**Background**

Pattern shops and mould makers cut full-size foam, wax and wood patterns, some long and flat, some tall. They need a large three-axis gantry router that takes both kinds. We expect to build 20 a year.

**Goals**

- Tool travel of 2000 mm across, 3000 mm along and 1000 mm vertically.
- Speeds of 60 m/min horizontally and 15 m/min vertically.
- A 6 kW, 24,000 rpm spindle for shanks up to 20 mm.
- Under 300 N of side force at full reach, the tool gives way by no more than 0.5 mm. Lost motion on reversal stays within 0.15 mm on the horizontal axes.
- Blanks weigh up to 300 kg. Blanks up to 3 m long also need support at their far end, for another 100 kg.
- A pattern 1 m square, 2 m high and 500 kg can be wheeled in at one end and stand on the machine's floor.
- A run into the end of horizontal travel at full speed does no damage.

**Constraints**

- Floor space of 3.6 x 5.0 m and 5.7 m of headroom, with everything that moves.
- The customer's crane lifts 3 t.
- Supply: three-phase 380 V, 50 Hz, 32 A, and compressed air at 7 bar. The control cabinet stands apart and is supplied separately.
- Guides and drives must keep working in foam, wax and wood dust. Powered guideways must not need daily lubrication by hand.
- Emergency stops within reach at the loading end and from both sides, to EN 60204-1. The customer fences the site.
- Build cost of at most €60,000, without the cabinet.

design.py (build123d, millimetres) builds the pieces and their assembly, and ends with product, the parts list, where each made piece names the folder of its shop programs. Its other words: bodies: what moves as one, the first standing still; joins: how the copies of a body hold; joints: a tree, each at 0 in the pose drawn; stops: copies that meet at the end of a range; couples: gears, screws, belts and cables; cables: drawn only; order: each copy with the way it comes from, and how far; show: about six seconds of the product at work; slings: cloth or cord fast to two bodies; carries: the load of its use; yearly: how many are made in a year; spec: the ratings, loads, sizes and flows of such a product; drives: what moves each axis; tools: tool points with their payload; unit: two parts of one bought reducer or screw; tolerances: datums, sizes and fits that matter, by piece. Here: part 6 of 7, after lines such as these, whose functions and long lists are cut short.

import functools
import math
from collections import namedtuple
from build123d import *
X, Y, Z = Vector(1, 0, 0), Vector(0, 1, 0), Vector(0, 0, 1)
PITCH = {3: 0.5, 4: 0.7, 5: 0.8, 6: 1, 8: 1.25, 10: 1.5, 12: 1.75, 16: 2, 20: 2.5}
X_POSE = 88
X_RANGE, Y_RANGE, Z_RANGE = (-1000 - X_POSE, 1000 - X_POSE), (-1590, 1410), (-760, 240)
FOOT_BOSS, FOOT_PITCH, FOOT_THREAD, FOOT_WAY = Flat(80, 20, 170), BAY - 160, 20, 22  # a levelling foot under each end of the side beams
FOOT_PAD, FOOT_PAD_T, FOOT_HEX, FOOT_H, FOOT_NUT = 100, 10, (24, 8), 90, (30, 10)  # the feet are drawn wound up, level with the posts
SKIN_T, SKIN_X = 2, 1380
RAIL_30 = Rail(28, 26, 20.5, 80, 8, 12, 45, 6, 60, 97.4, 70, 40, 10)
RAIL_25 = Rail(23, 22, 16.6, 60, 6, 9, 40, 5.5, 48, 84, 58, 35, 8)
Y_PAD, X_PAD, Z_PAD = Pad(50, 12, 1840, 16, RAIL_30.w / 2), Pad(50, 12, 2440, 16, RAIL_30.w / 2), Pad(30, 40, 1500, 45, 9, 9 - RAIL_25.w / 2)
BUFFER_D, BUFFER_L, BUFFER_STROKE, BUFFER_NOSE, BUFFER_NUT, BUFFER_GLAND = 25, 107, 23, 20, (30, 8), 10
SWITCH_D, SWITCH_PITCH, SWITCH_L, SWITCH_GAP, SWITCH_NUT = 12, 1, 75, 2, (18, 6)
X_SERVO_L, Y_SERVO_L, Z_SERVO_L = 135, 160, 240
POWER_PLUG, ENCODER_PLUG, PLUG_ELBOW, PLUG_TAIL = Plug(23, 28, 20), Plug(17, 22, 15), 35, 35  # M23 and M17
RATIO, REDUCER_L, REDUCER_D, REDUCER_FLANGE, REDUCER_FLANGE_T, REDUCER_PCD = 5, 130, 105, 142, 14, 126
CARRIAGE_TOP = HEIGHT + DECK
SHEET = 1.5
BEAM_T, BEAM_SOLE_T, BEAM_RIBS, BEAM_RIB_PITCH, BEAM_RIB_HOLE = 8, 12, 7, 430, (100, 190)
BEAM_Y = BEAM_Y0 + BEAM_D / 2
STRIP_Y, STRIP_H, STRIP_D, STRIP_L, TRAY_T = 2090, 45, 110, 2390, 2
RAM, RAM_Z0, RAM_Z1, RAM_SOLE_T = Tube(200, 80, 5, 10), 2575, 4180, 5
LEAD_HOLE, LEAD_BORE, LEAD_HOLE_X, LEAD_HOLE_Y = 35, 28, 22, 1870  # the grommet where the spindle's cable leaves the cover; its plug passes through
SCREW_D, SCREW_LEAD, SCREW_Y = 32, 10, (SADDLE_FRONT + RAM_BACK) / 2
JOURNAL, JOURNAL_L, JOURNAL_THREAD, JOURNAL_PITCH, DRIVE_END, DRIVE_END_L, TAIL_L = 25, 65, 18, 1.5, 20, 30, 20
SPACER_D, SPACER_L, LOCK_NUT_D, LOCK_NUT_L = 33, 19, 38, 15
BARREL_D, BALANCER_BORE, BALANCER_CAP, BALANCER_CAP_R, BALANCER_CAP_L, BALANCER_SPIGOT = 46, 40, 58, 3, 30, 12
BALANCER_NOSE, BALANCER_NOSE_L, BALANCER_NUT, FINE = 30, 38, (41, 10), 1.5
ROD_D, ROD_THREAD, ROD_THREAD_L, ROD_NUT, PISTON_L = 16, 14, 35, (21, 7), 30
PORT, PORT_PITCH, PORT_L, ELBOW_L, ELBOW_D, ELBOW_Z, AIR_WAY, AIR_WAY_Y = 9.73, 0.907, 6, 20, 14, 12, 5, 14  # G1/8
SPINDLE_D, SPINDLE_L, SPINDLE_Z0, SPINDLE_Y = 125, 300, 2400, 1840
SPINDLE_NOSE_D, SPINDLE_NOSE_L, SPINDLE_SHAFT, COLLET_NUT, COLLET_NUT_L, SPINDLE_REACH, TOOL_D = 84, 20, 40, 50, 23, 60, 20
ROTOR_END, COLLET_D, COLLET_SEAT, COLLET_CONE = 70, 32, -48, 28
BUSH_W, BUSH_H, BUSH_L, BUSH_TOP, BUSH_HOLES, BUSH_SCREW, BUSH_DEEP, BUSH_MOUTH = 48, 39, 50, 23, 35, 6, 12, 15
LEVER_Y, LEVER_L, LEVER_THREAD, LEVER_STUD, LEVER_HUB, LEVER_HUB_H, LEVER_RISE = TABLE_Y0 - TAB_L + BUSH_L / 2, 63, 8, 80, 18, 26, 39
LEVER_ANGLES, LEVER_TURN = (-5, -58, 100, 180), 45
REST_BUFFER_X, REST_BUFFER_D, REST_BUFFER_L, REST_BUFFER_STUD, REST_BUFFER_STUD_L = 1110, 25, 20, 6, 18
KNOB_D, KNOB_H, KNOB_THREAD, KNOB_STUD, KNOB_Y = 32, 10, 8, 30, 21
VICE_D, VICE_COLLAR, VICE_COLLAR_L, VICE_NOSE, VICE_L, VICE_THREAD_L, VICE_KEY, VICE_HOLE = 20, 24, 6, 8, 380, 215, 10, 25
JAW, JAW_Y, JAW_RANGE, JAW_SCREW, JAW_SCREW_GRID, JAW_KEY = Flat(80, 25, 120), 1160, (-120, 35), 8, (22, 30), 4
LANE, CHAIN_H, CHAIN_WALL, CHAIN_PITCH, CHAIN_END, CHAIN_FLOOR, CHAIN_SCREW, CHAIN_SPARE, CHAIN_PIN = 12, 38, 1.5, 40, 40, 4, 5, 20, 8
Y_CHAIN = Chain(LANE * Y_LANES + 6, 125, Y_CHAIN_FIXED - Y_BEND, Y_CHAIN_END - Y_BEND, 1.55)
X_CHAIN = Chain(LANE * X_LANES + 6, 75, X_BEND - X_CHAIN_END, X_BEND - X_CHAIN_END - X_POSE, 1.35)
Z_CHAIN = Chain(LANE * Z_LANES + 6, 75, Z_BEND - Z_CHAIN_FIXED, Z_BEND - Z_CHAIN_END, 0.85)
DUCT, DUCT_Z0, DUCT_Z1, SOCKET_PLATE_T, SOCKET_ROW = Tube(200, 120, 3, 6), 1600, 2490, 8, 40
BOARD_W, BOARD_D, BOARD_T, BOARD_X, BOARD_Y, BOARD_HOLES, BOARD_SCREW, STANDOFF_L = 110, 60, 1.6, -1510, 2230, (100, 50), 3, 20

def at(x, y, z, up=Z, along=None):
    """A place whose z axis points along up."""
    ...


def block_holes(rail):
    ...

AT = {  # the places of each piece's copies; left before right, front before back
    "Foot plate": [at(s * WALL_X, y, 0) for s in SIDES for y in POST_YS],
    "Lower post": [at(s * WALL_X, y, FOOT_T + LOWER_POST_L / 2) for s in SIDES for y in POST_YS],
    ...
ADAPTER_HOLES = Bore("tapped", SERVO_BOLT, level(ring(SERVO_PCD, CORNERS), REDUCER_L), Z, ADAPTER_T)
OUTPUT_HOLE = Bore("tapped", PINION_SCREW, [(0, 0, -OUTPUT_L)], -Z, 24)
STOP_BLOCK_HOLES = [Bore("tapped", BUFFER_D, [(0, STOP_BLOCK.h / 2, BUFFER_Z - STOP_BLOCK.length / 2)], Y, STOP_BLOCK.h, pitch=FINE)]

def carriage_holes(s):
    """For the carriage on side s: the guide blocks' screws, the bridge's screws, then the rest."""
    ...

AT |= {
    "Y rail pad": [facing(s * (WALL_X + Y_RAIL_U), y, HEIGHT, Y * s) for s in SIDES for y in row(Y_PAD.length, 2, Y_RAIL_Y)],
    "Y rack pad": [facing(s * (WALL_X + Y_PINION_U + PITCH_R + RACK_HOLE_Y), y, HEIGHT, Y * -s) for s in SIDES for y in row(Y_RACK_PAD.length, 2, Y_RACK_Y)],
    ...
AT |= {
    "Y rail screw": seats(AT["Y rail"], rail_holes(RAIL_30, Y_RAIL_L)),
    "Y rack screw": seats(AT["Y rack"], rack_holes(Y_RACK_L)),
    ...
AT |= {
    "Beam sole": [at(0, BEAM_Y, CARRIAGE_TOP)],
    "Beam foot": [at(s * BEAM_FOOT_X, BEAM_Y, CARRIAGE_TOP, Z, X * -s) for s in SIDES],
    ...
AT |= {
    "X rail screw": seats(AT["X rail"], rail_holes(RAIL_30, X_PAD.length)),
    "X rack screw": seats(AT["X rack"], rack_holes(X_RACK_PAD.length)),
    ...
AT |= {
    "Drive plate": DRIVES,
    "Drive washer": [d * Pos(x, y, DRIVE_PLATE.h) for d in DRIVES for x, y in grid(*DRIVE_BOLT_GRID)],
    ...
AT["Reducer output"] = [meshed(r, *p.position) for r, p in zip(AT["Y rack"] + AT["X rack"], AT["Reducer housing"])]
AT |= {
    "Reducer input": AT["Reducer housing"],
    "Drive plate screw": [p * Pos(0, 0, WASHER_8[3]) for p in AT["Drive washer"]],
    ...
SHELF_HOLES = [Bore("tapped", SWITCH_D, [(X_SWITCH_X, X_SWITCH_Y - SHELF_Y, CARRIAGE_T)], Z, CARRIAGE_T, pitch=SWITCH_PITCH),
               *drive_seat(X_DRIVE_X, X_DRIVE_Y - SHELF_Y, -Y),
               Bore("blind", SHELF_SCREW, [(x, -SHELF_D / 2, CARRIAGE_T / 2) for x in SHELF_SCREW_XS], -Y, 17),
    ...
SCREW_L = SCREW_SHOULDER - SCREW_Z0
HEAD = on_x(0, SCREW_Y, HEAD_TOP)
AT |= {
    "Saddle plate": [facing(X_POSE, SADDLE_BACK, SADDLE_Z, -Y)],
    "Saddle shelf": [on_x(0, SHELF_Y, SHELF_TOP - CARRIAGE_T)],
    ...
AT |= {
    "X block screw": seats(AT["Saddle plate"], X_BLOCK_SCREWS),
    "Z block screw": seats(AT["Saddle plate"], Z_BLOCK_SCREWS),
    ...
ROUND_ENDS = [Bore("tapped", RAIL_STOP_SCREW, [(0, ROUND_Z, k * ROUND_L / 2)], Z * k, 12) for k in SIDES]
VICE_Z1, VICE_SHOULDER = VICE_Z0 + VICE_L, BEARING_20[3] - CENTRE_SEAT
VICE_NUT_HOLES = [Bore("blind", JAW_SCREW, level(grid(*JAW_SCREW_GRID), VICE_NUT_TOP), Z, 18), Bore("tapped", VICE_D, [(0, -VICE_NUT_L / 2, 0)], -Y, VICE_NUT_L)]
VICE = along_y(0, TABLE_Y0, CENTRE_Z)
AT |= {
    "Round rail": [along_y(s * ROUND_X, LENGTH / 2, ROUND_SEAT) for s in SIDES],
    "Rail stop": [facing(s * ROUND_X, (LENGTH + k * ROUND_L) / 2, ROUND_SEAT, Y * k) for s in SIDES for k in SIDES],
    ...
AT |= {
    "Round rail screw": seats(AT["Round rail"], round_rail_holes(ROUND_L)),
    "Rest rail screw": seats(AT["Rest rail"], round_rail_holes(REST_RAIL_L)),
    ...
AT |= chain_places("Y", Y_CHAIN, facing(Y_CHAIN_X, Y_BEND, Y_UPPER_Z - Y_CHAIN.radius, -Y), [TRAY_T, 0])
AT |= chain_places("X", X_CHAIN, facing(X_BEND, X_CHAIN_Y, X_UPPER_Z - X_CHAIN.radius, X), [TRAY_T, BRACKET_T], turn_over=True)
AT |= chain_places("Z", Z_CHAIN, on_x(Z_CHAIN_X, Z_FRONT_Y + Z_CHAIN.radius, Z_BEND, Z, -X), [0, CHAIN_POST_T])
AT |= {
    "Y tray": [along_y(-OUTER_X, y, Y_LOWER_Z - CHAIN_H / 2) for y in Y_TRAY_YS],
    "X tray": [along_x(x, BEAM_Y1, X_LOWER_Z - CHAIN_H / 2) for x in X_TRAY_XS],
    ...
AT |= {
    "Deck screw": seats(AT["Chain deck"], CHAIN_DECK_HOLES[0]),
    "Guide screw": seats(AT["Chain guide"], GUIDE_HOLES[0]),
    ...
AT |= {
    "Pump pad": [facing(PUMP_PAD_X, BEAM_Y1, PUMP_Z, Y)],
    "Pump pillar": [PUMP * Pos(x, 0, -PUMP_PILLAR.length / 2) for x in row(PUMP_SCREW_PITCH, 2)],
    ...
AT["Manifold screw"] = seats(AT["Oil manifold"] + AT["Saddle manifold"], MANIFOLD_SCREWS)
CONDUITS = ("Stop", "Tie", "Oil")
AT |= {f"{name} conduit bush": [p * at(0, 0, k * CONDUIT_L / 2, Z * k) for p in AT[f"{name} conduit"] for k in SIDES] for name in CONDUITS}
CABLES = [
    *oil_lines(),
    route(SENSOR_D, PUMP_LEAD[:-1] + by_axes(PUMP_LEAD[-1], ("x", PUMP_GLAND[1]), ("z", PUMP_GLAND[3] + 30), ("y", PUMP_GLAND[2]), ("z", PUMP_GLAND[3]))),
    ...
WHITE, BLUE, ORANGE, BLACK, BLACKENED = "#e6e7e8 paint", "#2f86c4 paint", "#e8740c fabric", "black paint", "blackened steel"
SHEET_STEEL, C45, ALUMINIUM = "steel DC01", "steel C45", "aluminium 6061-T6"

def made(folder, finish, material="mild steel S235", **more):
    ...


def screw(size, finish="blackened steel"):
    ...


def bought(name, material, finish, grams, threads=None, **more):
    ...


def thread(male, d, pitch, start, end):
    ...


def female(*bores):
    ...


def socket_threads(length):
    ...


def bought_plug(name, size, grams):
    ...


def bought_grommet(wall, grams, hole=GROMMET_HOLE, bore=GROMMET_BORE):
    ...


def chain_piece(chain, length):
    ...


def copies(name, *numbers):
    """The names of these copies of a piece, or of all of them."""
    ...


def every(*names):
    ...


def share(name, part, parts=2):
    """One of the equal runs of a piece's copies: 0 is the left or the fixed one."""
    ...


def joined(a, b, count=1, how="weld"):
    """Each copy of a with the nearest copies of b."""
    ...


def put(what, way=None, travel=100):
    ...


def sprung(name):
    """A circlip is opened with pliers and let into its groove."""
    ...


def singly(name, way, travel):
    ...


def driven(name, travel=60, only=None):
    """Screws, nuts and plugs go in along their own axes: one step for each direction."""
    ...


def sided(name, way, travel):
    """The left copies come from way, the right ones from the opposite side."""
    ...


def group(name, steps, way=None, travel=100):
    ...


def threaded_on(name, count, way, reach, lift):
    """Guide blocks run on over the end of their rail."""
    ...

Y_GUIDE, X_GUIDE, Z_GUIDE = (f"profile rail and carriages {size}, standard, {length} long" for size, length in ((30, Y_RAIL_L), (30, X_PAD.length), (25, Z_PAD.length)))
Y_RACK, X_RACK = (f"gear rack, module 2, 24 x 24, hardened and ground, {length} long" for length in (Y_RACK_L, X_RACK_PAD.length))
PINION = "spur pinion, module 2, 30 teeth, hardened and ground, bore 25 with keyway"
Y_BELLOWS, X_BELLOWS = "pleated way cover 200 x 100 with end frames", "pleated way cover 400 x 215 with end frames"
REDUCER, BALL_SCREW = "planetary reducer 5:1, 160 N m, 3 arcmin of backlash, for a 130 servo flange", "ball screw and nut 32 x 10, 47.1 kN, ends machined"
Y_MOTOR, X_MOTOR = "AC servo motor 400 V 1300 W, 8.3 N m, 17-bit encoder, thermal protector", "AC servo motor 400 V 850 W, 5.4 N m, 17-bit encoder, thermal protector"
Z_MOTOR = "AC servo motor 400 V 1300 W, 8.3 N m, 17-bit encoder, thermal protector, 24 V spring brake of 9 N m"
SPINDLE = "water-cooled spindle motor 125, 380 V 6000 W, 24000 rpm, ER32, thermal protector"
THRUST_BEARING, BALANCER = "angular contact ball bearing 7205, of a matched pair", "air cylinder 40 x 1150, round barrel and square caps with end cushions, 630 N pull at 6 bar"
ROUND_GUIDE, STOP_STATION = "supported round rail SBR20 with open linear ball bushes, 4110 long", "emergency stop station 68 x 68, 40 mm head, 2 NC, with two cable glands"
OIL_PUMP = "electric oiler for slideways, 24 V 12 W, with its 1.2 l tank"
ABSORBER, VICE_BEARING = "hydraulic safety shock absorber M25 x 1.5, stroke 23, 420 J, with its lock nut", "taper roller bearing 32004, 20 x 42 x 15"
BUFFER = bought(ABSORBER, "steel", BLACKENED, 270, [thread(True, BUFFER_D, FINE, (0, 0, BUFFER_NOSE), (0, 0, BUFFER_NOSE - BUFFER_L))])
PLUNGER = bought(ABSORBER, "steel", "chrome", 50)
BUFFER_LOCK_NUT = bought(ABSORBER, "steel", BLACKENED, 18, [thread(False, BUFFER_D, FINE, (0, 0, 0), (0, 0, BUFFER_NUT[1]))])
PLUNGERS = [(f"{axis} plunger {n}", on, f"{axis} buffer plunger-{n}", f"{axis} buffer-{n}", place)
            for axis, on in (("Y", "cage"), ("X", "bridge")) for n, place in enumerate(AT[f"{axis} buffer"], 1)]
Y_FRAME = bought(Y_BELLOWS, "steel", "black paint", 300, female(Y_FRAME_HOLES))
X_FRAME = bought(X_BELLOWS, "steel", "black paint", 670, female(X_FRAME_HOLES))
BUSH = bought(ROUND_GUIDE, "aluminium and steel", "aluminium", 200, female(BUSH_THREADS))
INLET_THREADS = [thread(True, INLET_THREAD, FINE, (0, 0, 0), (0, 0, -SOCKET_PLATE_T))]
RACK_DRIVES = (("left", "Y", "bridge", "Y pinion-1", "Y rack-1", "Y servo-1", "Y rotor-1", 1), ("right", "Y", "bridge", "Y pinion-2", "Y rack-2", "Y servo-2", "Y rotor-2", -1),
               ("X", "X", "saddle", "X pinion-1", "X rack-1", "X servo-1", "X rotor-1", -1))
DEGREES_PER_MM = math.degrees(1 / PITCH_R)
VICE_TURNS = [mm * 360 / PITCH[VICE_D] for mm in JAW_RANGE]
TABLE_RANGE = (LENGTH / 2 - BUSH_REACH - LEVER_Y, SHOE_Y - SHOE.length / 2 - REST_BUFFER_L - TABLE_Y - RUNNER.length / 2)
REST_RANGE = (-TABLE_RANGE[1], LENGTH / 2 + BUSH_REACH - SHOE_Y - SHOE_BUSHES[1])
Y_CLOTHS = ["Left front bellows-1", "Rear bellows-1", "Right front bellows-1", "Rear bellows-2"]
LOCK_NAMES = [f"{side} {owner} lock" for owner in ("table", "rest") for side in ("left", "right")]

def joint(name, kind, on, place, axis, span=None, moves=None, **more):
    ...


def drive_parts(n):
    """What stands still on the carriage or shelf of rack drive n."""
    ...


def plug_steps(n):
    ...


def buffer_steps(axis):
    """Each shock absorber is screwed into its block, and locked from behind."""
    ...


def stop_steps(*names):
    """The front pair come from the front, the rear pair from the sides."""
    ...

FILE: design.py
LOWER_TIER = [
    put("Foot plate"), put("Lower post", Z), put("Base side beam", Z, 1500), put("Foot boss", -Z), put("Base end beam", Z, 1500), put("Joist", Z, 1500),
    put("Lower flange", Z), put("Lower tier beam", Z, 300), *[put([f"Lower gusset-{n + 1}"], -Plane(f).y_dir) for n, f in enumerate(AT["Lower flange"])],
    *sided("Lower diagonal", X, 300), *sided("Lower skin band", -X, 300), *sided("Lower skin rib", -X, 300), *sided("Lower skin", -X, 300), *singly("Bed plate", Z, 1500),
    put("Ledge prop", Z, 1300), put("Ledge", Z, 300), *singly("Ledge pad", Z, 300), put(copies("Ledge cap", 1, 3), -Y), put(copies("Ledge cap", 2, 4), Y),
    put(copies("End brace", 1, 3), -Y, 200), put(copies("End brace", 2, 4), Y, 200),
    *[step for foot, nut in zip(copies("Levelling foot"), copies("Foot nut")) for step in group(foot.lower(), [put([foot]), put([nut], Z)], -Z)]]
UPPER_TIER = [
    put("Top beam"), put("Upper post", -Z), put("End tie", Z, 300), put("Upper flange", -Z), put("Upper tier beam", -Z, 300),
    *[put([f"Upper gusset-{n + 1}"], -Plane(f).y_dir) for n, f in enumerate(AT["Upper flange"])], put("Knee brace", Y, 200),
    *sided("Upper diagonal", X, 300), *sided("Upper skin band", -X, 300), *sided("Upper skin rib", -X, 300), *sided("Upper skin", -X, 300),
    *singly("Y rail pad", Z, 100), *singly("Y rack pad", Z, 100), put("Y dog", Z), put("Y stop block", Z), put(copies("Wall end plate", 1, 3), -Y), put(copies("Wall end plate", 2, 4), Y),
    *singly("Y tray", -X, 100), put("Cable duct", -X), put("Socket plate", -X, 300), put("Hose plate", -X), {"put": copies("Setter pad"), "path": [[0, 0, 20], [400, 0, 0], [0, 0, 1500]]},
    *stop_steps("Stop pad"), *sided("Stop conduit", -X, 100), put("Tie conduit", Y)]
TABLE = [
    put("Table front beam"), put(copies("Table side", 1, 3), Y), put(copies("Table beam", 1), Y), put(copies("Table side", 2, 4), Y), put(copies("Table beam", 2), Y), *sided("Table cap", -X, 50),
    put("Table pan", -Z), *group("table top", [put("Table top"), put("Vice nut", -Z), put("Jaw", Z), *driven("Jaw screw")], Z, 150), *driven("Table top screw"), put("Fence", Z), *driven("Fence screw"),
    *group("vice screw", [put("Vice screw"), put(every("Vice inner ring", "Vice outer ring"), -Y), put("Centre block", -Y), sprung("Vice circlip")], -Y, 400), *driven("Centre screw"), *driven("Vice knob")]
CROSS_REST = [put("Rest bar"), *sided("Rest cap", -X, 50), put("Rest upright", -Y), put("Rest bearer", Z), *sided("Bearer cap", -X, 50), put("Rest rail", Y), *driven("Rest rail screw")]
BRIDGE = [
    put("Beam sole"), *sided("Beam foot", -X, 50), put(copies("Beam web", 1), Z), put("Beam rib", Y, 250), put("Beam top", Z), put(copies("Beam web", 2), Y), *sided("Beam cap", -X, 50),
    put("X rail pad", -Y), put("X rack pad", Z), put("X dog", Z), put("X stop block", Z), put("Bellows anchor", Z, 450), put("Rack guard", Z), put("Bridge strip", -Z), *singly("X tray", Y, 100), put("Pump pad", Y), put("Pump pillar", Y), put("Oil conduit", Y),
    put("X rail", -Y), *driven("X rail screw"), put("X rack", Z), *driven("X rack screw"), *buffer_steps("X"),
    *threaded_on("X block", (1, 2, 3, 4), X, X_PAD.length / 2 + 100, -Y * 200),
    put(every("Left carriage", "Right carriage"), -Z), *driven("Beam screw"), put("Beam dowel", -Z)]
RAM_STEPS = [
    put("Ram tube"), put("Clamp backing", -Y), put("Tail pad", Y), put("Ram sole", -Z), put("Head plate", Z), put("Z rail pad", Y), put("Z dog", X),
    put("Z rail", Y), *driven("Z rail screw"), put(copies("Z block", 2, 4), -Z, 800), *driven("Ram grommet", 30),
    *group("ball screw", [put(every("Ball screw", "Ball nut")), put("Nut housing", -Z, 500), *driven("Ball nut screw"), put(copies("Z buffer", 1), -Z, 400),
                          put("Tail block", -Z), put(every("Tail inner ring", "Tail outer ring"), -Z), sprung("Tail circlip")], -Z, 1800), put("Tail shim", -Z, 400), *driven("Tail block screw"),
    put(copies("Z block", 1, 3), -Z, 400), *group("cartridge", [put("Bearing cartridge"), put(copies("Z buffer", 2), -Z)], Z, 250),
    *[put(copies("Thrust inner ring", n) + copies("Thrust outer ring", n), Z, 150) for n in (1, 2)], put("Bearing spacer", Z), put("Lock nut", Z),
    put("Bearing retainer", Z), *driven("Retainer screw"), put("Coupling", Z), put("Motor stool", Z, 150), put(every("Z servo", "Z rotor"), Z), *driven("Z servo screw", 160),
    *plug_steps(4), put("Chain post", Y), *driven("Chain post screw"),
    put("Clamp base", -Y), *driven("Clamp base screw", 120), put(every("Spindle housing", "Spindle shaft"), -Y, 200), put("Clamp cap", -Y), *driven("Clamp screw", 100), put("Collet", -Z), put("Collet nut", -Z),
    *group("ram cover", [put("Ram cover"), put("Ram cover top", Z), put("Ram cover bottom", -Z)], -Y, 300), *driven("Ram cover screw"), *driven("Cover grommet", 30),
    put("Saddle plate", Y), *driven("Z block screw"), put("Nut shim", Z), put("Balancer arm", -Y, 400), *driven("Saddle screw"), put("Saddle shelf", Y), *driven("Shelf screw")]

product = {
    "name": "Three-axis high-wall gantry router",
    "yearly": 20,
    "pieces": {
        "Foot plate": made("foot_plate", WHITE),
        "Lower post": made("lower_post", WHITE),
        "Upper post": made("upper_post", WHITE),
        "Base end beam": made("base_end_beam", WHITE),
        "Base side beam": made("base_side_beam", WHITE),
        "Foot boss": made("foot_boss", WHITE),
        "Levelling foot": bought("levelling foot M20 x 90, steel pad 100, 30 kN", "steel", "zinc steel", 700,
                                 [thread(True, FOOT_THREAD, PITCH[FOOT_THREAD], (0, 0, FOOT_H), (0, 0, FOOT_PAD_T + FOOT_HEX[1]))]),
        "Foot nut": screw("ISO4035 M20", "zinc steel"),
        "Joist": made("joist", WHITE),
        "Bed plate": made("bed_plate", WHITE),
        "Lower tier beam": made("tier_beam", WHITE),
        "Upper tier beam": made("tier_beam", WHITE),
        "Top beam": made("top_beam", WHITE),
        "End tie": made("end_tie", WHITE),
        "Lower diagonal": made("lower_diagonal", WHITE),
        "Upper diagonal": made("upper_diagonal", WHITE),
        "End brace": made("brace", WHITE),
        "Knee brace": made("brace", WHITE),
        "Ledge": made("ledge", WHITE),
        "Ledge pad": made("ledge_pad", WHITE),
        "Ledge cap": made("ledge_cap", WHITE),
        "Ledge prop": made("ledge_prop", WHITE),
        "Lower flange": made("lower_flange", WHITE),
        "Upper flange": made("upper_flange", WHITE),
        "Lower gusset": made("flange_gusset", WHITE),
        "Upper gusset": made("flange_gusset", WHITE),
        "Lower skin": made("lower_skin", WHITE, SHEET_STEEL),
        "Upper skin": made("upper_skin", WHITE, SHEET_STEEL),
        "Lower skin band": made("skin_band", WHITE, SHEET_STEEL),
        "Upper skin band": made("skin_band", WHITE, SHEET_STEEL),
        "Lower skin rib": made("lower_skin_rib", WHITE, SHEET_STEEL),
        "Upper skin rib": made("upper_skin_rib", WHITE, SHEET_STEEL),
        "Tier bolt": screw("ISO4762 M16x50"),
        "Tier nut": screw("ISO4032 M16", "zinc steel"),
        "Tier dowel": screw("ISO2338 12x30", "steel"),
        "Y rail pad": made("y_rail_pad", WHITE),
        "Y rack pad": made("y_rack_pad", WHITE),
        "Y dog": made("limit_dog", WHITE),
        "Y stop block": made("stop_block", WHITE, threads=female(*STOP_BLOCK_HOLES)),
        "Wall end plate": made("wall_end_plate", WHITE),
        "Y rail": bought(Y_GUIDE, "bearing steel", "ground steel", 16450),
        "Y block": bought(Y_GUIDE, "bearing steel", "ground steel", 880, female(block_holes(RAIL_30))),
        "Y rail screw": screw("ISO4762 M8x25"),
        "Y rack": bought(Y_RACK, "steel C45", "blackened steel", 13000),
        "Y rack screw": screw("ISO4762 M6x30"),
        "Y buffer": BUFFER,
        "Y buffer plunger": PLUNGER,
        "Y buffer nut": BUFFER_LOCK_NUT,
        "End cover": made("end_cover", BLUE, SHEET_STEEL),
        "End cover lid": made("end_cover_lid", BLUE, SHEET_STEEL),
        "End cover screw": screw("ISO7380 M4x8"),
        "Left front bellows": bought(Y_BELLOWS, "PVC-coated fabric", ORANGE, 1500),
        "Right front bellows": bought(Y_BELLOWS, "PVC-coated fabric", ORANGE, 1500),
        "Rear bellows": bought(Y_BELLOWS, "PVC-coated fabric", ORANGE, 1500),
        "Wall bellows frame": Y_FRAME,
        "Carriage bellows frame": Y_FRAME,
        "Wall frame screw": screw("ISO7380 M5x16"),
        "Apron frame screw": screw("ISO7380 M5x10"),
        "Left carriage": made("left_carriage", BLACK, threads=female(carriage_holes(-1)[3])),
        "Right carriage": made("right_carriage", BLACK, threads=female(carriage_holes(1)[3])),
        "Carriage apron": made("carriage_apron", BLACK),
        "Apron screw": screw("ISO7380 M6x16"),
        "Y block screw": screw("ISO4762 M8x20"),
        "Beam screw": screw("ISO4762 M10x20"),
        "Beam dowel": screw("ISO2338 10x30", "steel"),
        "Beam sole": made("beam_sole", BLUE),
        "Beam foot": made("beam_foot", BLUE),
        "Beam top": made("beam_top", BLUE),
        "Beam web": made("beam_web", BLUE),
        "Beam rib": made("beam_rib", BLUE),
        "Beam cap": made("beam_cap", BLUE),
        "X rail pad": made("x_rail_pad", BLUE),
        "X rack pad": made("x_rack_pad", BLUE),
        "X dog": made("limit_dog", BLUE),
        "Rack guard": made("rack_guard", BLUE),
        "X stop block": made("stop_block", BLUE, threads=female(*STOP_BLOCK_HOLES)),
        "Bridge strip": made("bridge_strip", BLUE, SHEET_STEEL),
        "Bellows anchor": made("bellows_anchor", BLUE),
        "X rail": bought(X_GUIDE, "bearing steel", "ground steel", 10900),
        "X block": bought(X_GUIDE, "bearing steel", "ground steel", 880, female(block_holes(RAIL_30))),
        "X rail screw": screw("ISO4762 M8x25"),
        "X rack": bought(X_RACK, "steel C45", "blackened steel", 8500),
        "X rack screw": screw("ISO4762 M6x30"),
        "X buffer": BUFFER,
        "X buffer plunger": PLUNGER,
        "X buffer nut": BUFFER_LOCK_NUT,
        "Left bellows": bought(X_BELLOWS, "PVC-coated fabric", ORANGE, 1600),
        "Right bellows": bought(X_BELLOWS, "PVC-coated fabric", ORANGE, 1600),
        "Anchor bellows frame": X_FRAME,
        "Saddle bellows frame": X_FRAME,
        "Anchor frame screw": screw("ISO7380 M5x10"),
        "Cheek frame screw": screw("ISO7380 M5x10"),
        "Hood": made("hood", BLUE, SHEET_STEEL),
        "Hood end": made("hood_end", BLUE, SHEET_STEEL),
        "Hood wall": made("hood_wall", BLUE, SHEET_STEEL),
        "Hood screw": screw("ISO7380 M6x10"),
        "Drive plate": made("drive_plate", BLACK),
        "Drive washer": screw("ISO7089 M8", "zinc steel"),
        "Drive plate screw": screw("ISO4762 M8x25"),
        "Jack block": made("jack_block", BLACKENED),
        "Jack block screw": screw("ISO4762 M5x20"),
        "Jack screw": screw("ISO4026 M6x16"),
        "Reducer housing": bought(REDUCER, "steel and aluminium", "aluminium", 4300, female(ADAPTER_HOLES)),
        "Reducer output": bought(REDUCER, "alloy steel", "steel", 1800, female(OUTPUT_HOLE)),
        "Reducer input": bought(REDUCER, "alloy steel", "steel", 550),
        "Reducer screw": screw("ISO4762 M8x25"),
        "Y pinion": bought(PINION, "alloy steel 42CrMo4", "blackened steel", 750),
        "X pinion": bought(PINION, "alloy steel 42CrMo4", "blackened steel", 750),
        "Pinion washer": made("pinion_washer", BLACK),
        "Lock washer": bought("wedge-locking washer pair M10", "spring steel", "zinc steel", 2),
        "Pinion screw": screw("ISO4762 M10x25"),
        "Y servo": bought(Y_MOTOR, "steel and aluminium", "black paint", 5600, socket_threads(Y_SERVO_L)),
        "Y rotor": bought(Y_MOTOR, "steel", "steel", 2100),
        "X servo": bought(X_MOTOR, "steel and aluminium", "black paint", 4400, socket_threads(X_SERVO_L)),
        "X rotor": bought(X_MOTOR, "steel", "steel", 1600),
        "Z servo": bought(Z_MOTOR, "steel and aluminium", "black paint", 7000, socket_threads(Z_SERVO_L)),
        "Z rotor": bought(Z_MOTOR, "steel", "steel", 2600),
        "Servo screw": screw("ISO4762 M8x25"),
        "Z servo screw": screw("ISO4762 M8x140"),
        "Servo plug": bought_plug("angled M23 power plug, keyed, 630 V 28 A", POWER_PLUG, 110),
        "Encoder plug": bought_plug("angled M17 signal plug, keyed, 12 poles, 60 V", ENCODER_PLUG, 60),
        "Limit switch": bought("inductive proximity sensor M12, flush, 24 V PNP, normally closed, 4 mm", "brass", "nickel", 45, [thread(True, SWITCH_D, SWITCH_PITCH, (0, 0, 0), (0, 0, SWITCH_L))]),
        "Switch nut": screw("ISO4035 M12x1", "nickel"),
        "Switch bracket": made("switch_bracket", WHITE),
        "Bracket screw": screw("ISO7380 M5x10"),
        "Saddle plate": made("saddle_plate", WHITE),
        "Saddle shelf": made("saddle_shelf", WHITE, threads=female(SHELF_HOLES[0])),
        "Left cheek": made("left_cheek", WHITE),
        "Right cheek": made("right_cheek", WHITE),
        "X block screw": screw("ISO4762 M8x25"),
        "Z block screw": screw("ISO4762 M6x25"),
        "Shelf screw": screw("ISO4762 M8x30"),
        "Saddle screw": screw("ISO4762 M8x30"),
        "Cheek screw": screw("ISO10642 M5x16"),
        "Nut housing": made("nut_housing", BLACKENED, C45),
        "Nut shim": made("nut_shim", BLACKENED, SHEET_STEEL),
        "Z buffer": bought("polyurethane rubber buffer ring, 90 Shore A, for a seat of 50, 64 x 40", "rubber", "black rubber", 62),
        "Ball nut": bought(BALL_SCREW, "bearing steel", "grey steel", 935),
        "Ball screw": bought(BALL_SCREW, "bearing steel", "bright steel", 7750, [thread(True, JOURNAL, JOURNAL_PITCH, (0, 0, SCREW_L + JOURNAL_L - JOURNAL_THREAD), (0, 0, SCREW_L + JOURNAL_L))]),
        "Ball nut screw": screw("ISO4762 M8x20"),
        "Ram tube": made("ram_tube", WHITE),
        "Ram sole": made("ram_sole", WHITE),
        "Clamp backing": made("clamp_backing", WHITE),
        "Tail pad": made("tail_pad", WHITE),
        "Z rail pad": made("z_rail_pad", WHITE),
        "Z dog": made("limit_dog", WHITE),
        "Head plate": made("head_plate", WHITE),
        "Z rail": bought(Z_GUIDE, "bearing steel", "ground steel", 4800),
        "Z block": bought(Z_GUIDE, "bearing steel", "ground steel", 510, female(block_holes(RAIL_25))),
        "Z rail screw": screw("ISO4762 M6x25"),
        "Bearing cartridge": made("bearing_cartridge", BLACKENED, C45),
        "Bearing retainer": made("bearing_retainer", BLACKENED, C45),
        "Bearing spacer": made("bearing_spacer", BLACKENED, C45),
        "Retainer screw": screw("ISO4762 M6x30"),
        "Thrust inner ring": bought(THRUST_BEARING, "bearing steel", "steel", 45),
        "Thrust outer ring": bought(THRUST_BEARING, "bearing steel", "steel", 90),
        "Lock nut": bought("precision lock nut M25 x 1.5", "steel", "blackened steel", 70, [thread(False, JOURNAL, JOURNAL_PITCH, (0, 0, 0), (0, 0, LOCK_NUT_L))]),
        "Coupling": bought("disc shaft coupling 56 with clamp hubs, bores 20 and 22, 25 N m", "aluminium", "aluminium", 330),
        "Motor stool": made("motor_stool", "aluminium", ALUMINIUM),
        "Tail block": made("tail_block", BLACKENED, C45),
        "Tail shim": made("tail_shim", BLACKENED, SHEET_STEEL),
        "Tail block screw": screw("ISO4762 M8x25"),
        "Tail inner ring": screw("BEARING 6205", "steel"),
        "Tail outer ring": screw("BEARING 6205", "steel"),
        "Tail circlip": bought("shaft circlip DIN 471 25 x 1.2", "spring steel", "blackened steel", 2),
        "Balancer arm": made("balancer_arm", WHITE),
        "Balancer lug": made("balancer_lug", BLACK),
        "Lug screw": screw("ISO4762 M5x16"),
        "Balancer head": bought(BALANCER, "aluminium", "black paint", 335, [thread(True, BALANCER_NOSE, FINE, (0, 0, 0), (0, 0, -BALANCER_NOSE_L)),
                                                                          thread(False, PORT, PORT_PITCH, (0, BALANCER_CAP / 2, BALANCER_CAP_L / 2), (0, BALANCER_CAP / 2 - 9, BALANCER_CAP_L / 2))]),
        "Balancer barrel": bought(BALANCER, "aluminium", "aluminium", 1330),
        "Balancer cap": bought(BALANCER, "aluminium", "black paint", 310),
        "Balancer rod": bought(BALANCER, "steel C45", "chrome", 2080, [thread(True, ROD_THREAD, FINE, (0, 0, 0), (0, 0, ROD_THREAD_L))]),
        "Balancer nut": bought("cylinder nose nut M30 x 1.5", "steel", "blackened steel", 58, [thread(False, BALANCER_NOSE, FINE, (0, 0, 0), (0, 0, BALANCER_NUT[1]))]),
        "Upper rod washer": screw("ISO7089 M14"),
        "Lower rod washer": screw("ISO7089 M14"),
        "Upper rod nut": screw("ISO4035 M14x1.5"),
        "Lower rod nut": screw("ISO4035 M14x1.5"),
        "Air elbow": bought("push-in elbow G1/8 for 8 mm hose", "brass", "black plastic", 14, [thread(True, PORT, PORT_PITCH, (0, 0, 0), (0, 0, -PORT_L))]),
        "Air tee": bought("push-in tee for 8 mm hose, with fixing lug", "PBT", "black plastic", 14),
        "Tee screw": screw("ISO4762 M4x20"),
        "Ram cover": made("ram_cover", BLUE, SHEET_STEEL),
        "Ram cover top": made("ram_cover_top", BLUE, SHEET_STEEL),
        "Ram cover bottom": made("ram_cover_bottom", BLUE, SHEET_STEEL),
        "Ram cover screw": screw("ISO7380 M5x8"),
        "Ram grommet": bought_grommet(RAM.wall, 1.5),
        "Cover grommet": bought_grommet(SHEET, 3.5, LEAD_HOLE, LEAD_BORE),
        "Tray grommet": bought_grommet(TRAY_T, 1.1),
        "Duct grommet": bought_grommet(DUCT.wall, 1.2),
        "Hose grommet": bought_grommet(TRAY_T, 1.1),
        "Skin grommet": bought_grommet(SKIN_T, 1.1),
        "Clamp base": made("clamp_base", WHITE, ALUMINIUM),
        "Clamp cap": made("clamp_cap", WHITE, ALUMINIUM),
        "Clamp base screw": screw("ISO4762 M8x25"),
        "Clamp screw": screw("ISO4762 M8x60"),
        "Spindle housing": bought(SPINDLE, "stainless steel", "#77736b steel", 15500),

        "Spindle shaft": bought(SPINDLE, "alloy steel", "steel", 4800, [thread(True, SPINDLE_SHAFT, FINE, (0, 0, COLLET_SEAT), (0, 0, COLLET_SEAT + 18))]),
        "Collet": bought("spring collet ER32, 20 mm", "spring steel", "steel", 95),
        "Collet nut": bought("collet nut ER32, M40 x 1.5", "alloy steel", BLACKENED, 140, [thread(False, SPINDLE_SHAFT, FINE, (0, 0, COLLET_NUT_L - SPINDLE_REACH), (0, 0, COLLET_SEAT - 3))]),
        "Round rail": bought(ROUND_GUIDE, "steel and aluminium", "steel", 14300, female(*ROUND_ENDS)),
        "Round rail screw": screw("ISO4762 M5x10"),
        "Rail stop": made("rail_stop", WHITE),
        "Rail stop screw": screw("ISO7380 M6x16"),
        "Rail buffer": bought("open rubber buffer ring for a 20 round rail, 32 x 25", "rubber", "black rubber", 11),
        "Lock block": made("lock_block", "aluminium", ALUMINIUM),
        "Lock screw": bought("shoulder screw 8 x 16, M6, ISO 7379, 12.9", "alloy steel 12.9", BLACKENED, 14, [thread(True, BUSH_SCREW, PITCH[BUSH_SCREW], (0, 0, -2.6), (0, 0, -11))]),
        "Table bush": BUSH,
        "Rest bush": BUSH,
        "Left runner": made("left_runner", WHITE, ALUMINIUM),
        "Right runner": made("right_runner", WHITE, ALUMINIUM),
        "Runner bush screw": screw("ISO4762 M6x16"),
        "Runner screw": screw("ISO10642 M8x25"),
        "Table front beam": made("table_front_beam", WHITE),
        "Table beam": made("table_beam", WHITE),
        "Table side": made("table_side", WHITE),
        "Table cap": made("table_cap", WHITE),
        "Table pan": made("table_pan", WHITE, SHEET_STEEL),
        "Table top": made("table_top", "aluminium", ALUMINIUM),
        "Table top screw": screw("ISO4762 M8x16"),
        "Lock lever": bought("adjustable clamping lever M8 x 80, lever 63 mm, brass tip", "zinc", "black paint", 100, [thread(True, LEVER_THREAD, PITCH[LEVER_THREAD], (0, 0, 0), (0, 0, -LEVER_STUD))]),
        "Centre block": made("centre_block", "aluminium", ALUMINIUM),
        "Centre screw": screw("ISO4762 M8x40"),
        "Vice knob": bought("knurled thumb screw M8 x 30, brass tip", "steel and plastic", "black plastic", 22, [thread(True, KNOB_THREAD, PITCH[KNOB_THREAD], (0, 0, 0), (0, 0, -KNOB_STUD))]),
        "Vice screw": made("vice_screw", "steel", C45, threads=[thread(True, VICE_D, PITCH[VICE_D], (0, 0, VICE_Z1), (0, 0, VICE_Z1 - VICE_THREAD_L))]),
        "Vice inner ring": bought(VICE_BEARING, "bearing steel", "steel", 35),
        "Vice outer ring": bought(VICE_BEARING, "bearing steel", "steel", 65),
        "Vice circlip": bought("shaft circlip DIN 471 20 x 1.2", "spring steel", "blackened steel", 1.3),
        "Vice nut": made("vice_nut", "cast iron", "cast iron", threads=female(VICE_NUT_HOLES[1])),
        "Jaw": made("jaw", "aluminium", ALUMINIUM),
        "Jaw screw": screw("ISO10642 M8x35"),
        "Fence": made("fence", "aluminium", ALUMINIUM),
        "Fence screw": screw("ISO10642 M8x35"),
        "Setter pad": made("setter_pad", WHITE),
        "Setter arm": made("setter_arm", WHITE),
        "Setter arm screw": screw("ISO4762 M6x20"),
        "Tool setter": bought("tool length setter, 24 V contact sensor", "steel", "steel", 450),
        "Setter screw": screw("ISO4762 M5x20"),
        "Rest bar": made("rest_bar", WHITE),
        "Rest cap": made("rest_cap", WHITE),
        "Rest upright": made("rest_upright", WHITE),
        "Rest bearer": made("rest_bearer", WHITE),
        "Bearer cap": made("rest_cap", WHITE),
        "Left rest shoe": made("left_rest_shoe", "aluminium", ALUMINIUM),
        "Right rest shoe": made("right_rest_shoe", "aluminium", ALUMINIUM),
        "Rest buffer": bought("rubber buffer 25 x 20 with M6 stud", "rubber", "black rubber", 20,
                              [thread(True, REST_BUFFER_STUD, PITCH[REST_BUFFER_STUD], (0, 0, 0), (0, 0, -REST_BUFFER_STUD_L))]),
        "Shoe bush screw": screw("ISO4762 M6x25"),
        "Shoe screw": screw("ISO4762 M8x60"),
        "Rest rail": bought("supported round rail SBR20, 2310 long", "steel and aluminium", "steel", 8000),
        "Rest rail screw": screw("ISO4762 M5x10"),
        "Cable duct": made("cable_duct", WHITE),
        "Duct cover": made("duct_cover", WHITE, SHEET_STEEL),
        "Duct cover screw": screw("ISO7380 M5x8"),
        "Socket plate": made("socket_plate", WHITE),
        "Hose plate": made("hose_plate", WHITE),
        "Stop conduit": made("conduit", WHITE),
        "Tie conduit": made("conduit", WHITE),
        "Oil conduit": made("conduit", BLUE),
        **{f"{name} conduit bush": bought("rubber edge bush for a 40 x 25 x 2 tube", "rubber", "black rubber", 3) for name in CONDUITS},
        "Earth washer": screw("ISO7089 M8", "zinc steel"),
        "Earth screw": screw("ISO4762 M8x12", "zinc steel"),
        "Inlet socket": bought("M23 power socket, 630 V 28 A, with coding pins set for its axis", "zinc", "nickel", 70, INLET_THREADS),
        "Spindle inlet": bought("M23 power socket, 630 V 28 A, with two keys", "zinc", "nickel", 70, INLET_THREADS),
        "Encoder inlet": bought("M17 signal socket, 12 poles, 60 V, with coding pins set for its axis", "zinc", "nickel", 50, INLET_THREADS),
        "Sensor inlet": bought("M12 socket, A-coded, 8 poles, 30 V", "zinc", "nickel", 35, INLET_THREADS),
        "Stop inlet": bought("M12 socket, B-coded, 5 poles, 60 V", "zinc", "nickel", 35, INLET_THREADS),
        "Probe inlet": bought("M8 socket, 4 poles, 30 V", "zinc", "nickel", 28, INLET_THREADS),
        "Hose coupling": bought("bulkhead push-in coupling M20 for 8 mm hose", "brass", "nickel", 65, INLET_THREADS),
        "Y tray": made("y_tray", WHITE, SHEET_STEEL),
        "X tray": made("x_tray", BLUE, SHEET_STEEL),
        "Chain deck": made("chain_deck", WHITE),
        "Chain guide": made("chain_guide", WHITE),
        "Chain post": made("chain_post", WHITE),
        "Deck screw": screw("ISO7380 M6x12"),
        "Guide screw": screw("ISO4762 M6x20"),
        "Chain post screw": screw("ISO7380 M6x12"),
        "Y chain fixed run": chain_piece(Y_CHAIN, Y_CHAIN.fixed_run),
        "Y chain moving run": chain_piece(Y_CHAIN, Y_CHAIN.moving_run),
        "Y chain bend": chain_piece(Y_CHAIN, math.pi * Y_CHAIN.radius),
        "Y chain end": chain_piece(Y_CHAIN, CHAIN_END),
        "Y chain screw": screw("ISO7380 M5x16"),
        "Y chain nut": screw("ISO7040 M5", "zinc steel"),
        "X chain fixed run": chain_piece(X_CHAIN, X_CHAIN.fixed_run),
        "X chain moving run": chain_piece(X_CHAIN, X_CHAIN.moving_run),
        "X chain bend": chain_piece(X_CHAIN, math.pi * X_CHAIN.radius),
        "X chain end": chain_piece(X_CHAIN, CHAIN_END),
        "X chain screw": screw("ISO7380 M5x16"),
        "X chain nut": screw("ISO7040 M5", "zinc steel"),
        "Z chain fixed run": chain_piece(Z_CHAIN, Z_CHAIN.fixed_run),
        "Z chain moving run": chain_piece(Z_CHAIN, Z_CHAIN.moving_run),
        "Z chain bend": chain_piece(Z_CHAIN, math.pi * Z_CHAIN.radius),
        "Z chain end": chain_piece(Z_CHAIN, CHAIN_END),
        "Z chain screw": screw("ISO7380 M5x16"),
        "Z chain nut": screw("ISO7040 M5", "zinc steel"),
        "Stop pad": made("stop_pad", WHITE),
        "Stop box": bought(STOP_STATION, "PC", "yellow plastic", 130),
        "Stop button": bought(STOP_STATION, "PC", "red plastic", 40),
        "Stop box screw": screw("ISO4762 M4x12"),
        "Standoff": bought("hexagon standoff M3 x 20, male and female", "brass", "brass", 4, [thread(True, 3, 0.5, (0, 0, 0), (0, 0, -6)), thread(False, 3, 0.5, (0, 0, STANDOFF_L), (0, 0, STANDOFF_L - 8))]),
        "Pump pad": made("pump_pad", BLUE),
        "Pump pillar": made("pump_pillar", BLUE),
        "Oil pump": bought(OIL_PUMP, "aluminium and steel", "grey paint", 1900),
        "Oil tank": bought(OIL_PUMP, "PC", "clear", 200),
        "Pump screw": screw("ISO7380 M6x12"),
        "Oil manifold": bought("oil distributor, six ports for 4 mm tube, with a metering unit for each point", "brass", "brass", 210),
        "Saddle manifold": bought("oil distributor, ten ports for 4 mm tube, with a metering unit for each point", "brass", "brass", 240),
        "Manifold screw": screw("ISO4762 M4x25"),
        "Sensor board": made("sensor_board", "green", "FR4"),
        "Board screw": screw("ISO4762 M3x6"),
    },
    "bodies": {
        "cage": ["Foot plate-1"],
        "bridge": every("Y block", "Left carriage", "Right carriage", "Carriage apron", "Apron screw", "Y block screw", "Beam screw", "Beam dowel", "Carriage bellows frame", "Apron frame screw",
                        "Left front bellows", "Right front bellows", "Rear bellows", "Beam sole", "Beam foot", "Beam top", "Beam web", "Beam rib", "Beam cap", "X rail pad", "X rack pad", "X dog", "X stop block", "Bridge strip",
                        "Bellows anchor", "X rail", "X rail screw", "X rack", "X rack screw", "X buffer", "X buffer nut", "Anchor bellows frame", "Anchor frame screw", "Hood", "Hood end", "Hood wall",
                        "Hood screw", "Y servo", "X tray", "Y chain moving run", "X chain fixed run", "Standoff", "Sensor board", "Board screw", "Rack guard", "Pump pad", "Pump pillar",
                        "Oil conduit", "Oil conduit bush", "Tray grommet", "Oil pump", "Oil tank", "Pump screw", "Oil manifold")
        + drive_parts(1) + drive_parts(2) + copies("Limit switch", 1, 2) + copies("Switch nut", 1, 2)
        + share("Y chain end", 1) + share("Y chain screw", 1) + share("X chain end", 0) + share("X chain screw", 0) + share("X chain nut", 0) + share("Manifold screw", 0),
        "saddle": every("X block", "Saddle plate", "Saddle shelf", "Left cheek", "Right cheek", "X block screw", "Z block screw", "Shelf screw", "Saddle screw", "Cheek screw", "Saddle bellows frame",
                        "Cheek frame screw", "Left bellows", "Right bellows", "Z block", "Nut housing", "Nut shim", "Ball nut", "Ball nut screw", "Saddle manifold", "Balancer arm", "Balancer head", "Balancer barrel", "Balancer cap",
                        "Balancer nut", "Air elbow", "Air tee", "Tee screw", "Switch bracket", "Bracket screw", "X servo", "Chain deck", "Chain guide", "Deck screw", "Guide screw", "X chain moving run", "Z chain fixed run")
        + drive_parts(3) + copies("Z buffer", 1) + copies("Limit switch", 3, 4) + copies("Switch nut", 3, 4, 5)
        + share("X chain end", 1) + share("X chain screw", 1) + share("Z chain end", 0) + share("Z chain screw", 0) + share("X chain nut", 1) + share("Manifold screw", 1),
        "ram": every("Ram tube", "Ram sole", "Clamp backing", "Tail pad", "Z rail pad", "Z dog", "Head plate", "Z rail", "Z rail screw", "Bearing cartridge", "Bearing retainer", "Retainer screw", "Thrust outer ring",
                     "Motor stool", "Z servo", "Z servo screw", "Tail block", "Tail shim", "Tail block screw", "Tail outer ring", "Balancer lug", "Lug screw", "Balancer rod", "Upper rod nut", "Lower rod nut",
                     "Ram cover", "Ram cover top", "Ram cover bottom", "Ram cover screw", "Ram grommet", "Cover grommet", "Clamp base", "Clamp cap", "Clamp base screw", "Clamp screw", "Spindle housing",
                     "Upper rod washer", "Lower rod washer", "Chain post", "Chain post screw", "Z chain moving run")
        + copies("Servo plug", 4) + copies("Encoder plug", 4) + copies("Z buffer", 2) + share("Z chain end", 1) + share("Z chain screw", 1) + every("Z chain nut"),
        "Z screw": every("Ball screw", "Thrust inner ring", "Bearing spacer", "Lock nut", "Coupling", "Z rotor", "Tail inner ring", "Tail circlip"),
        "spindle": every("Spindle shaft", "Collet", "Collet nut"),
        **{f"{d[0]} pinion": [d[3], f"Reducer output-{n}", f"Pinion washer-{n}", f"Lock washer-{n}", f"Pinion screw-{n}"] for n, d in enumerate(RACK_DRIVES, 1)},
        **{f"{d[0]} rotor": [d[6], f"Reducer input-{n}"] for n, d in enumerate(RACK_DRIVES, 1)},
        **{f"{axis} bend": [f"{axis} chain bend-1"] for axis in "YXZ"},
        "table": every("Table front beam", "Table beam", "Table side", "Table cap", "Table pan", "Table top", "Table top screw", "Table bush", "Left runner", "Right runner", "Runner bush screw",
                       "Runner screw", "Centre block", "Centre screw", "Vice outer ring", "Fence", "Fence screw") + share("Lock block", 0) + share("Lock screw", 0),
        **{name: [lever] for name, lever in zip(LOCK_NAMES, copies("Lock lever"))}, "vice lock": ["Vice knob-1"],
        "vice": every("Vice screw", "Vice inner ring", "Vice circlip"),
        "jaw": every("Vice nut", "Jaw", "Jaw screw"),
        "cross rest": every("Rest bar", "Rest cap", "Rest upright", "Rest bearer", "Bearer cap", "Left rest shoe", "Right rest shoe", "Rest bush", "Shoe bush screw", "Shoe screw",
                            "Rest rail", "Rest rail screw", "Rest buffer") + share("Lock block", 1) + share("Lock screw", 1),
        **{name: [plunger] for name, _, plunger, _, _ in PLUNGERS},
    },
    "joins": [  # MIG fillet and butt welds, ground flush on the front; sheet and pads are stitched
        *joined("Foot plate", "Lower post"), *joined("Lower flange", "Lower post"), *joined("Lower gusset", "Lower post"), *joined("Lower gusset", "Lower flange"),
        *joined("Base end beam", "Lower post", 2), *joined("Base side beam", "Lower post", 2), *joined("Lower tier beam", "Lower post", 2), *joined("Foot boss", "Base side beam"), *joined("Ledge pad", "Ledge"),
        *joined("Joist", "Base side beam", 2)[:6], *joined("Joist", "Lower post", 2)[6:8], *joined("Joist", "Base side beam", 2)[8:],
        *joined("Bed plate", "Joist", 3), *joined("Bed plate", "Base end beam"), *joined("Lower diagonal", "Base side beam"), *joined("Lower diagonal", "Lower tier beam"),
        *joined("End brace", "Base end beam"), *joined("End brace", "Lower post"), *joined("Ledge", "Lower post", 3), *joined("Ledge cap", "Ledge"), *joined("Ledge prop", "Ledge"), *joined("Ledge prop", "Bed plate"),
        *joined("Lower skin", "Lower post", 2), *joined("Lower skin", "Base side beam"), *joined("Lower skin", "Lower tier beam"), *joined("Lower skin band", "Lower skin"), *joined("Lower skin rib", "Lower skin"),
        *joined("Upper flange", "Upper post"), *joined("Upper gusset", "Upper post"), *joined("Upper gusset", "Upper flange"), *joined("Upper tier beam", "Upper post", 2), *joined("Upper post", "Top beam"),
        *joined("End tie", "Top beam", 2), *joined("End tie", "Upper post", 2), *joined("Knee brace", "End tie"), *joined("Knee brace", "Upper post"),
        *joined("Upper diagonal", "Upper tier beam"), *joined("Upper diagonal", "Top beam"),
        *joined("Upper skin", "Upper post", 2), *joined("Upper skin", "Upper tier beam"), *joined("Upper skin", "Top beam"), *joined("Upper skin band", "Upper skin"), *joined("Upper skin rib", "Upper skin"),
        *[j for name in ("Y rail pad", "Y rack pad", "Y dog", "Y stop block", "Wall end plate", "Y tray") for j in joined(name, "Top beam")],
        *joined("Cable duct", "Upper post"), *joined("Socket plate", "Cable duct"), *joined("Stop pad", "Upper post")[:2], *joined("Stop pad", "Upper tier beam")[2:],
        *[j for name in ("Stop conduit", "Hose plate", "Setter pad") for j in joined(name, "Upper tier beam")], *joined("Tie conduit", "End tie"), *joined("End cover lid", "End cover"),
        *joined("Tier dowel", "Lower flange", how="press"),  # dowels are m6 in H7, a light drive fit, drawn at their nominal size
        *joined("Beam web", "Beam sole"), *joined("Beam web", "Beam top"), *joined("Beam sole", "Beam rib", BEAM_RIBS - 2), *joined("Beam foot", "Beam rib"), *joined("Beam rib", "Beam web"), *joined("Beam cap", "Beam foot"), *joined("Beam cap", "Beam top"),
        *joined("Beam foot", "Beam sole"), *joined("Beam foot", "Beam web", 2), *joined("Pump pillar", "Pump pad"),
        *joined("X rail pad", "Beam web"), *joined("X tray", "Beam web"), *joined("Pump pad", "Beam web"), *joined("Oil conduit", "Beam web"), *joined("Bridge strip", "Beam sole"),
        *[j for name in ("X rack pad", "X dog", "X stop block", "Bellows anchor", "Rack guard") for j in joined(name, "Beam top")], *joined("Hood end", "Hood"), *joined("Hood wall", "Hood"),
        *joined("Beam dowel", "Beam foot", how="press"),
        *[j for name in ("Ram sole", "Clamp backing", "Tail pad", "Z rail pad", "Head plate") for j in joined(name, "Ram tube")], *[[dog, "Z rail pad-2", "weld"] for dog in copies("Z dog")],
        *joined("Ram cover top", "Ram cover"), *joined("Ram cover bottom", "Ram cover"),
        *[j for name in CONDUITS for j in joined(f"{name} conduit bush", f"{name} conduit", how="press")],
        ["Z buffer-1", "Ball nut-1", "press"], ["Z buffer-2", "Bearing cartridge-1", "press"],
        ["Coupling-1", "Ball screw-1", "clamp"], ["Coupling-1", "Z rotor-1", "clamp"], ["Clamp cap-1", "Spindle housing-1", "clamp"],
        *joined("Balancer head", "Balancer barrel", how="crimp"), *joined("Balancer cap", "Balancer barrel", how="crimp"),  # as the cylinders are sold
        *joined("Table side", "Table beam"), *joined("Table front beam", "Table side", 2), ["Table side-2", "Table beam-2", "weld"], ["Table side-4", "Table beam-2", "weld"],
        *joined("Table front beam", "Table cap", 2), *joined("Table beam", "Table cap", 2), *joined("Table pan", "Table beam", 2), *joined("Table pan", "Table front beam"),
        *joined("Rest cap", "Rest bar"), *joined("Rest upright", "Rest bar"), *joined("Rest upright", "Rest bearer"), *joined("Bearer cap", "Rest bearer"), *joined("Rail buffer", "Round rail", how="press"),
        *[j for axis in "YXZ" for end, run in enumerate(("fixed run", "moving run"), 1)  # the links of a chain clip together
          for j in ([f"{axis} chain {run}-1", f"{axis} chain end-{end}", "snap"], [f"{axis} chain {run}-1", f"{axis} chain bend-1", "snap"])],
        # the maker of the bellows bonds the cloth to its end frames
        *[j for cloth in ("Left front bellows", "Right front bellows", "Rear bellows") for frame in ("Wall bellows frame", "Carriage bellows frame") for j in joined(cloth, frame, how="glue")],
        *[j for cloth in ("Left bellows", "Right bellows") for frame in ("Anchor bellows frame", "Saddle bellows frame") for j in joined(cloth, frame, how="glue")],
    ],
    "joints": [
        joint("Y", "slide", "cage", at(0, BEAM_Y, CARRIAGE_TOP), Y, Y_RANGE, "bridge"),
        joint("X", "slide", "bridge", AT["Saddle plate"][0], X, X_RANGE, "saddle"),
        joint("Z", "slide", "saddle", AT["Ball nut"][0], Z, Z_RANGE, "ram"),  # the lowest collet is 39 above the table
        joint("spindle", "hinge", "ram", AT["Spindle shaft"][0], Z),
        joint("Z screw", "hinge", "ram", HEAD, Z),
        *[joint(f"{d[0]} {part}", "hinge", d[2], place, Z) for d, place in zip(RACK_DRIVES, AT["Reducer housing"]) for part in ("pinion", "rotor")],
        *[joint(f"{axis} bend", "slide", on, AT[f"{axis} chain bend"][0], way, [end / 2 for end in span], slack=True)
          for axis, on, way, span in (("Y", "cage", Y, Y_RANGE), ("X", "bridge", X, X_RANGE), ("Z", "saddle", Z, Z_RANGE))],
        joint("table", "slide", "cage", AT["Table top"][0], Y, TABLE_RANGE, holds_by=["Lock lever-1", "Round rail-1"]),
        joint("vice", "hinge", "table", VICE, Y, VICE_TURNS),
        joint("jaw", "slide", "table", AT["Vice nut"][0], Y, JAW_RANGE),
        joint("vice lock", "screw", "table", AT["Vice knob"][0], -Z, (-LEVER_TURN, 0), pitch=PITCH[KNOB_THREAD]),
        joint("cross rest", "slide", "cage", AT["Rest bar"][0], Y, REST_RANGE, holds_by=["Lock lever-3", "Round rail-1"]),
        # a lever's range ends where its stud touches the rail; it is pulled a further quarter turn as the parts give
        *[joint(name, "screw", on, place, Z, (-LEVER_TURN, 0), pitch=PITCH[LEVER_THREAD]) for name, on, place in zip(LOCK_NAMES, ("table", "table", "cross rest", "cross rest"), AT["Lock lever"])],
        *[joint(name, "slide", on, place, Plane(place).z_dir, (-BUFFER_STROKE, 0)) for name, on, _, _, place in PLUNGERS],
    ],
    "stops": [
        {"joint": "table", "at": TABLE_RANGE[0], "between": ["Lock block-1", "Rail buffer-1"]}, {"joint": "table", "at": TABLE_RANGE[1], "between": ["Left runner-1", "Rest buffer-1"]},
        {"joint": "cross rest", "at": REST_RANGE[0], "between": ["Rest buffer-1", "Left runner-1"]}, {"joint": "cross rest", "at": REST_RANGE[1], "between": ["Rest bush-2", "Rail buffer-2"]},
        *[{"joint": "jaw", "at": end, "between": ["Vice nut-1", "Table top-1"]} for end in JAW_RANGE],
        *[{"joint": name, "at": end, "between": [plunger, body]} for name, _, plunger, body, _ in PLUNGERS for end in (-BUFFER_STROKE, 0)],
    ],
    "couples": [
        *[{"follows": f"{d[0]} pinion", "drive": d[1], "ratio": d[7] * DEGREES_PER_MM, "between": [d[3], d[4]]} for d in RACK_DRIVES],
        *[{"follows": f"{d[0]} rotor", "drive": f"{d[0]} pinion", "ratio": RATIO, "between": [f"Reducer input-{n}", f"Reducer output-{n}"], "unit": True} for n, d in enumerate(RACK_DRIVES, 1)],
        {"follows": "Z screw", "drive": "Z", "ratio": 360 / SCREW_LEAD, "between": ["Ball screw-1", "Ball nut-1"], "unit": True},
        {"follows": "jaw", "drive": "vice", "ratio": PITCH[VICE_D] / 360, "between": ["Vice nut-1", "Vice screw-1"], "left": True},
        *[{"follows": f"{axis} bend", "drive": axis, "ratio": 0.5, "cable": True} for axis in "YXZ"],  # it is the chain's own links that move its bend at half speed
    ],
    "slings": [  # bellows fold; the runs of a chain don't, but hand their links to each other through the bend
        *[[cloth, "cage", "bridge"] for cloth in Y_CLOTHS], *[[cloth, "bridge", "saddle"] for cloth in every("Left bellows", "Right bellows")],
        *[sling for axis, fixed, moving in (("Y", "cage", "bridge"), ("X", "bridge", "saddle"), ("Z", "saddle", "ram"))
          for sling in ([f"{axis} chain fixed run-1", fixed, f"{axis} bend"], [f"{axis} chain moving run-1", f"{axis} bend", moving])],
    ],
    "drives": [  # motor torque x 5 x 0.95 on the pinion's 30 mm radius; x 2 pi x 0.9 on the screw's 10 mm lead
        {"joint": "Y", "by": ["Y servo-1", "Y rotor-1"], "rated": 1300, "peak": 3650, "speed": 1000},
        {"joint": "Y", "by": ["Y servo-2", "Y rotor-2"], "rated": 1300, "peak": 3650, "speed": 1000},
        {"joint": "X", "by": ["X servo-1", "X rotor-1"], "rated": 850, "peak": 2200, "speed": 1000},
        {"joint": "Z", "by": ["Z servo-1", "Z rotor-1"], "rated": 4650, "peak": 13000, "speed": 250, "brake": True},
        {"joint": "spindle", "by": ["Spindle housing-1", "Spindle shaft-1"], "rated": 2.38, "peak": 3.5, "speed": 144000},  # 6 kW at 24000 rpm; the inverter gives 1.5 times its current for a minute
    ],
    "tools": [{"on": "Spindle shaft-1", "at": [X_POSE, SPINDLE_Y, SPINDLE_Z0 - SPINDLE_REACH], "payload_kg": 30}],  # the cutter and its 300 N of cutting force
    "tolerances": {"together": [["Left carriage", "Beam foot"], ["Right carriage", "Beam foot"]]},
    "carries": [{"on": ["Table top-1"], "newtons": 3000}, {"on": ["Rest bearer-1"], "newtons": 1000}],
    # The cabinet (380 V 50 Hz, 32 A) stands apart, with the isolator and a breaker or fuse for each rail below; its leads end at the inlets under the duct, the hoses at the plate below them.
    #   earth, 10 mm2: to the earth screw, on a masked spot of the socket plate; bridge, saddle and ram have theirs from the fourth core of the motors that they carry
    #   400 V from servo drives 1 and 2, 5.4 A, peak 14 A: left and right Y motors, by 4 x 1.5 cables through the Y chain; their encoders (5 V, 0.2 A) by shielded pairs
    #   400 V from servo drive 3, 3.5 A, peak 8.5 A: X motor and its encoder, through the Y and X chains
    #   400 V from servo drive 4, 5.4 A, peak 14 A, and 24 V 0.8 A from its brake output: Z motor, brake and encoder, by 4 x 1.5 + 2 x 0.75 through all three chains
    #   380 V 0 to 800 Hz from the 7.5 kW inverter, 13 A: spindle, by a shielded 4 x 2.5 + 2 x 0.75 cable; its coolant by two hoses from the chiller.
    #     The pair carries the spindle's thermal protector; in series with the chiller's flow switch it holds the inverter's enable
    #   24 V 0.2 A from the control supply: trunk cable to the sensor board, which fuses it and feeds the four limit switches; their signals return to inputs 1 to 4
    #   24 V 0.5 A from the oiler's output: through the trunk cable and the board, which carries its diode, to the oil pump
    #   24 V 0.1 A from the safety relay: the four stop buttons in series, two channels, by an inlet for each wall. The open ends are guarded on site, on the same relay.
    #     A stop, or a limit switch, has the drives brake at peak torque (category 1: 0.12 s, 60 mm); after 0.3 s the relay takes the servos' torque off, opens their contactor and drops the Z brake.
    #     The inverter brakes the spindle on its resistor; it has a contactor of its own, which a second delayed output of the relay opens after 3 s.
    #     Without power each drive shorts its motor through its dynamic brake
    #   24 V 20 mA from the probe input: tool setter, by its own lead along the left wall
    #   air, 6.6 bar from a relieving regulator with a receiver: the rod sides of both balancers, which then pull 1390 N against the ram's 143 kg
    "cables": CABLES,
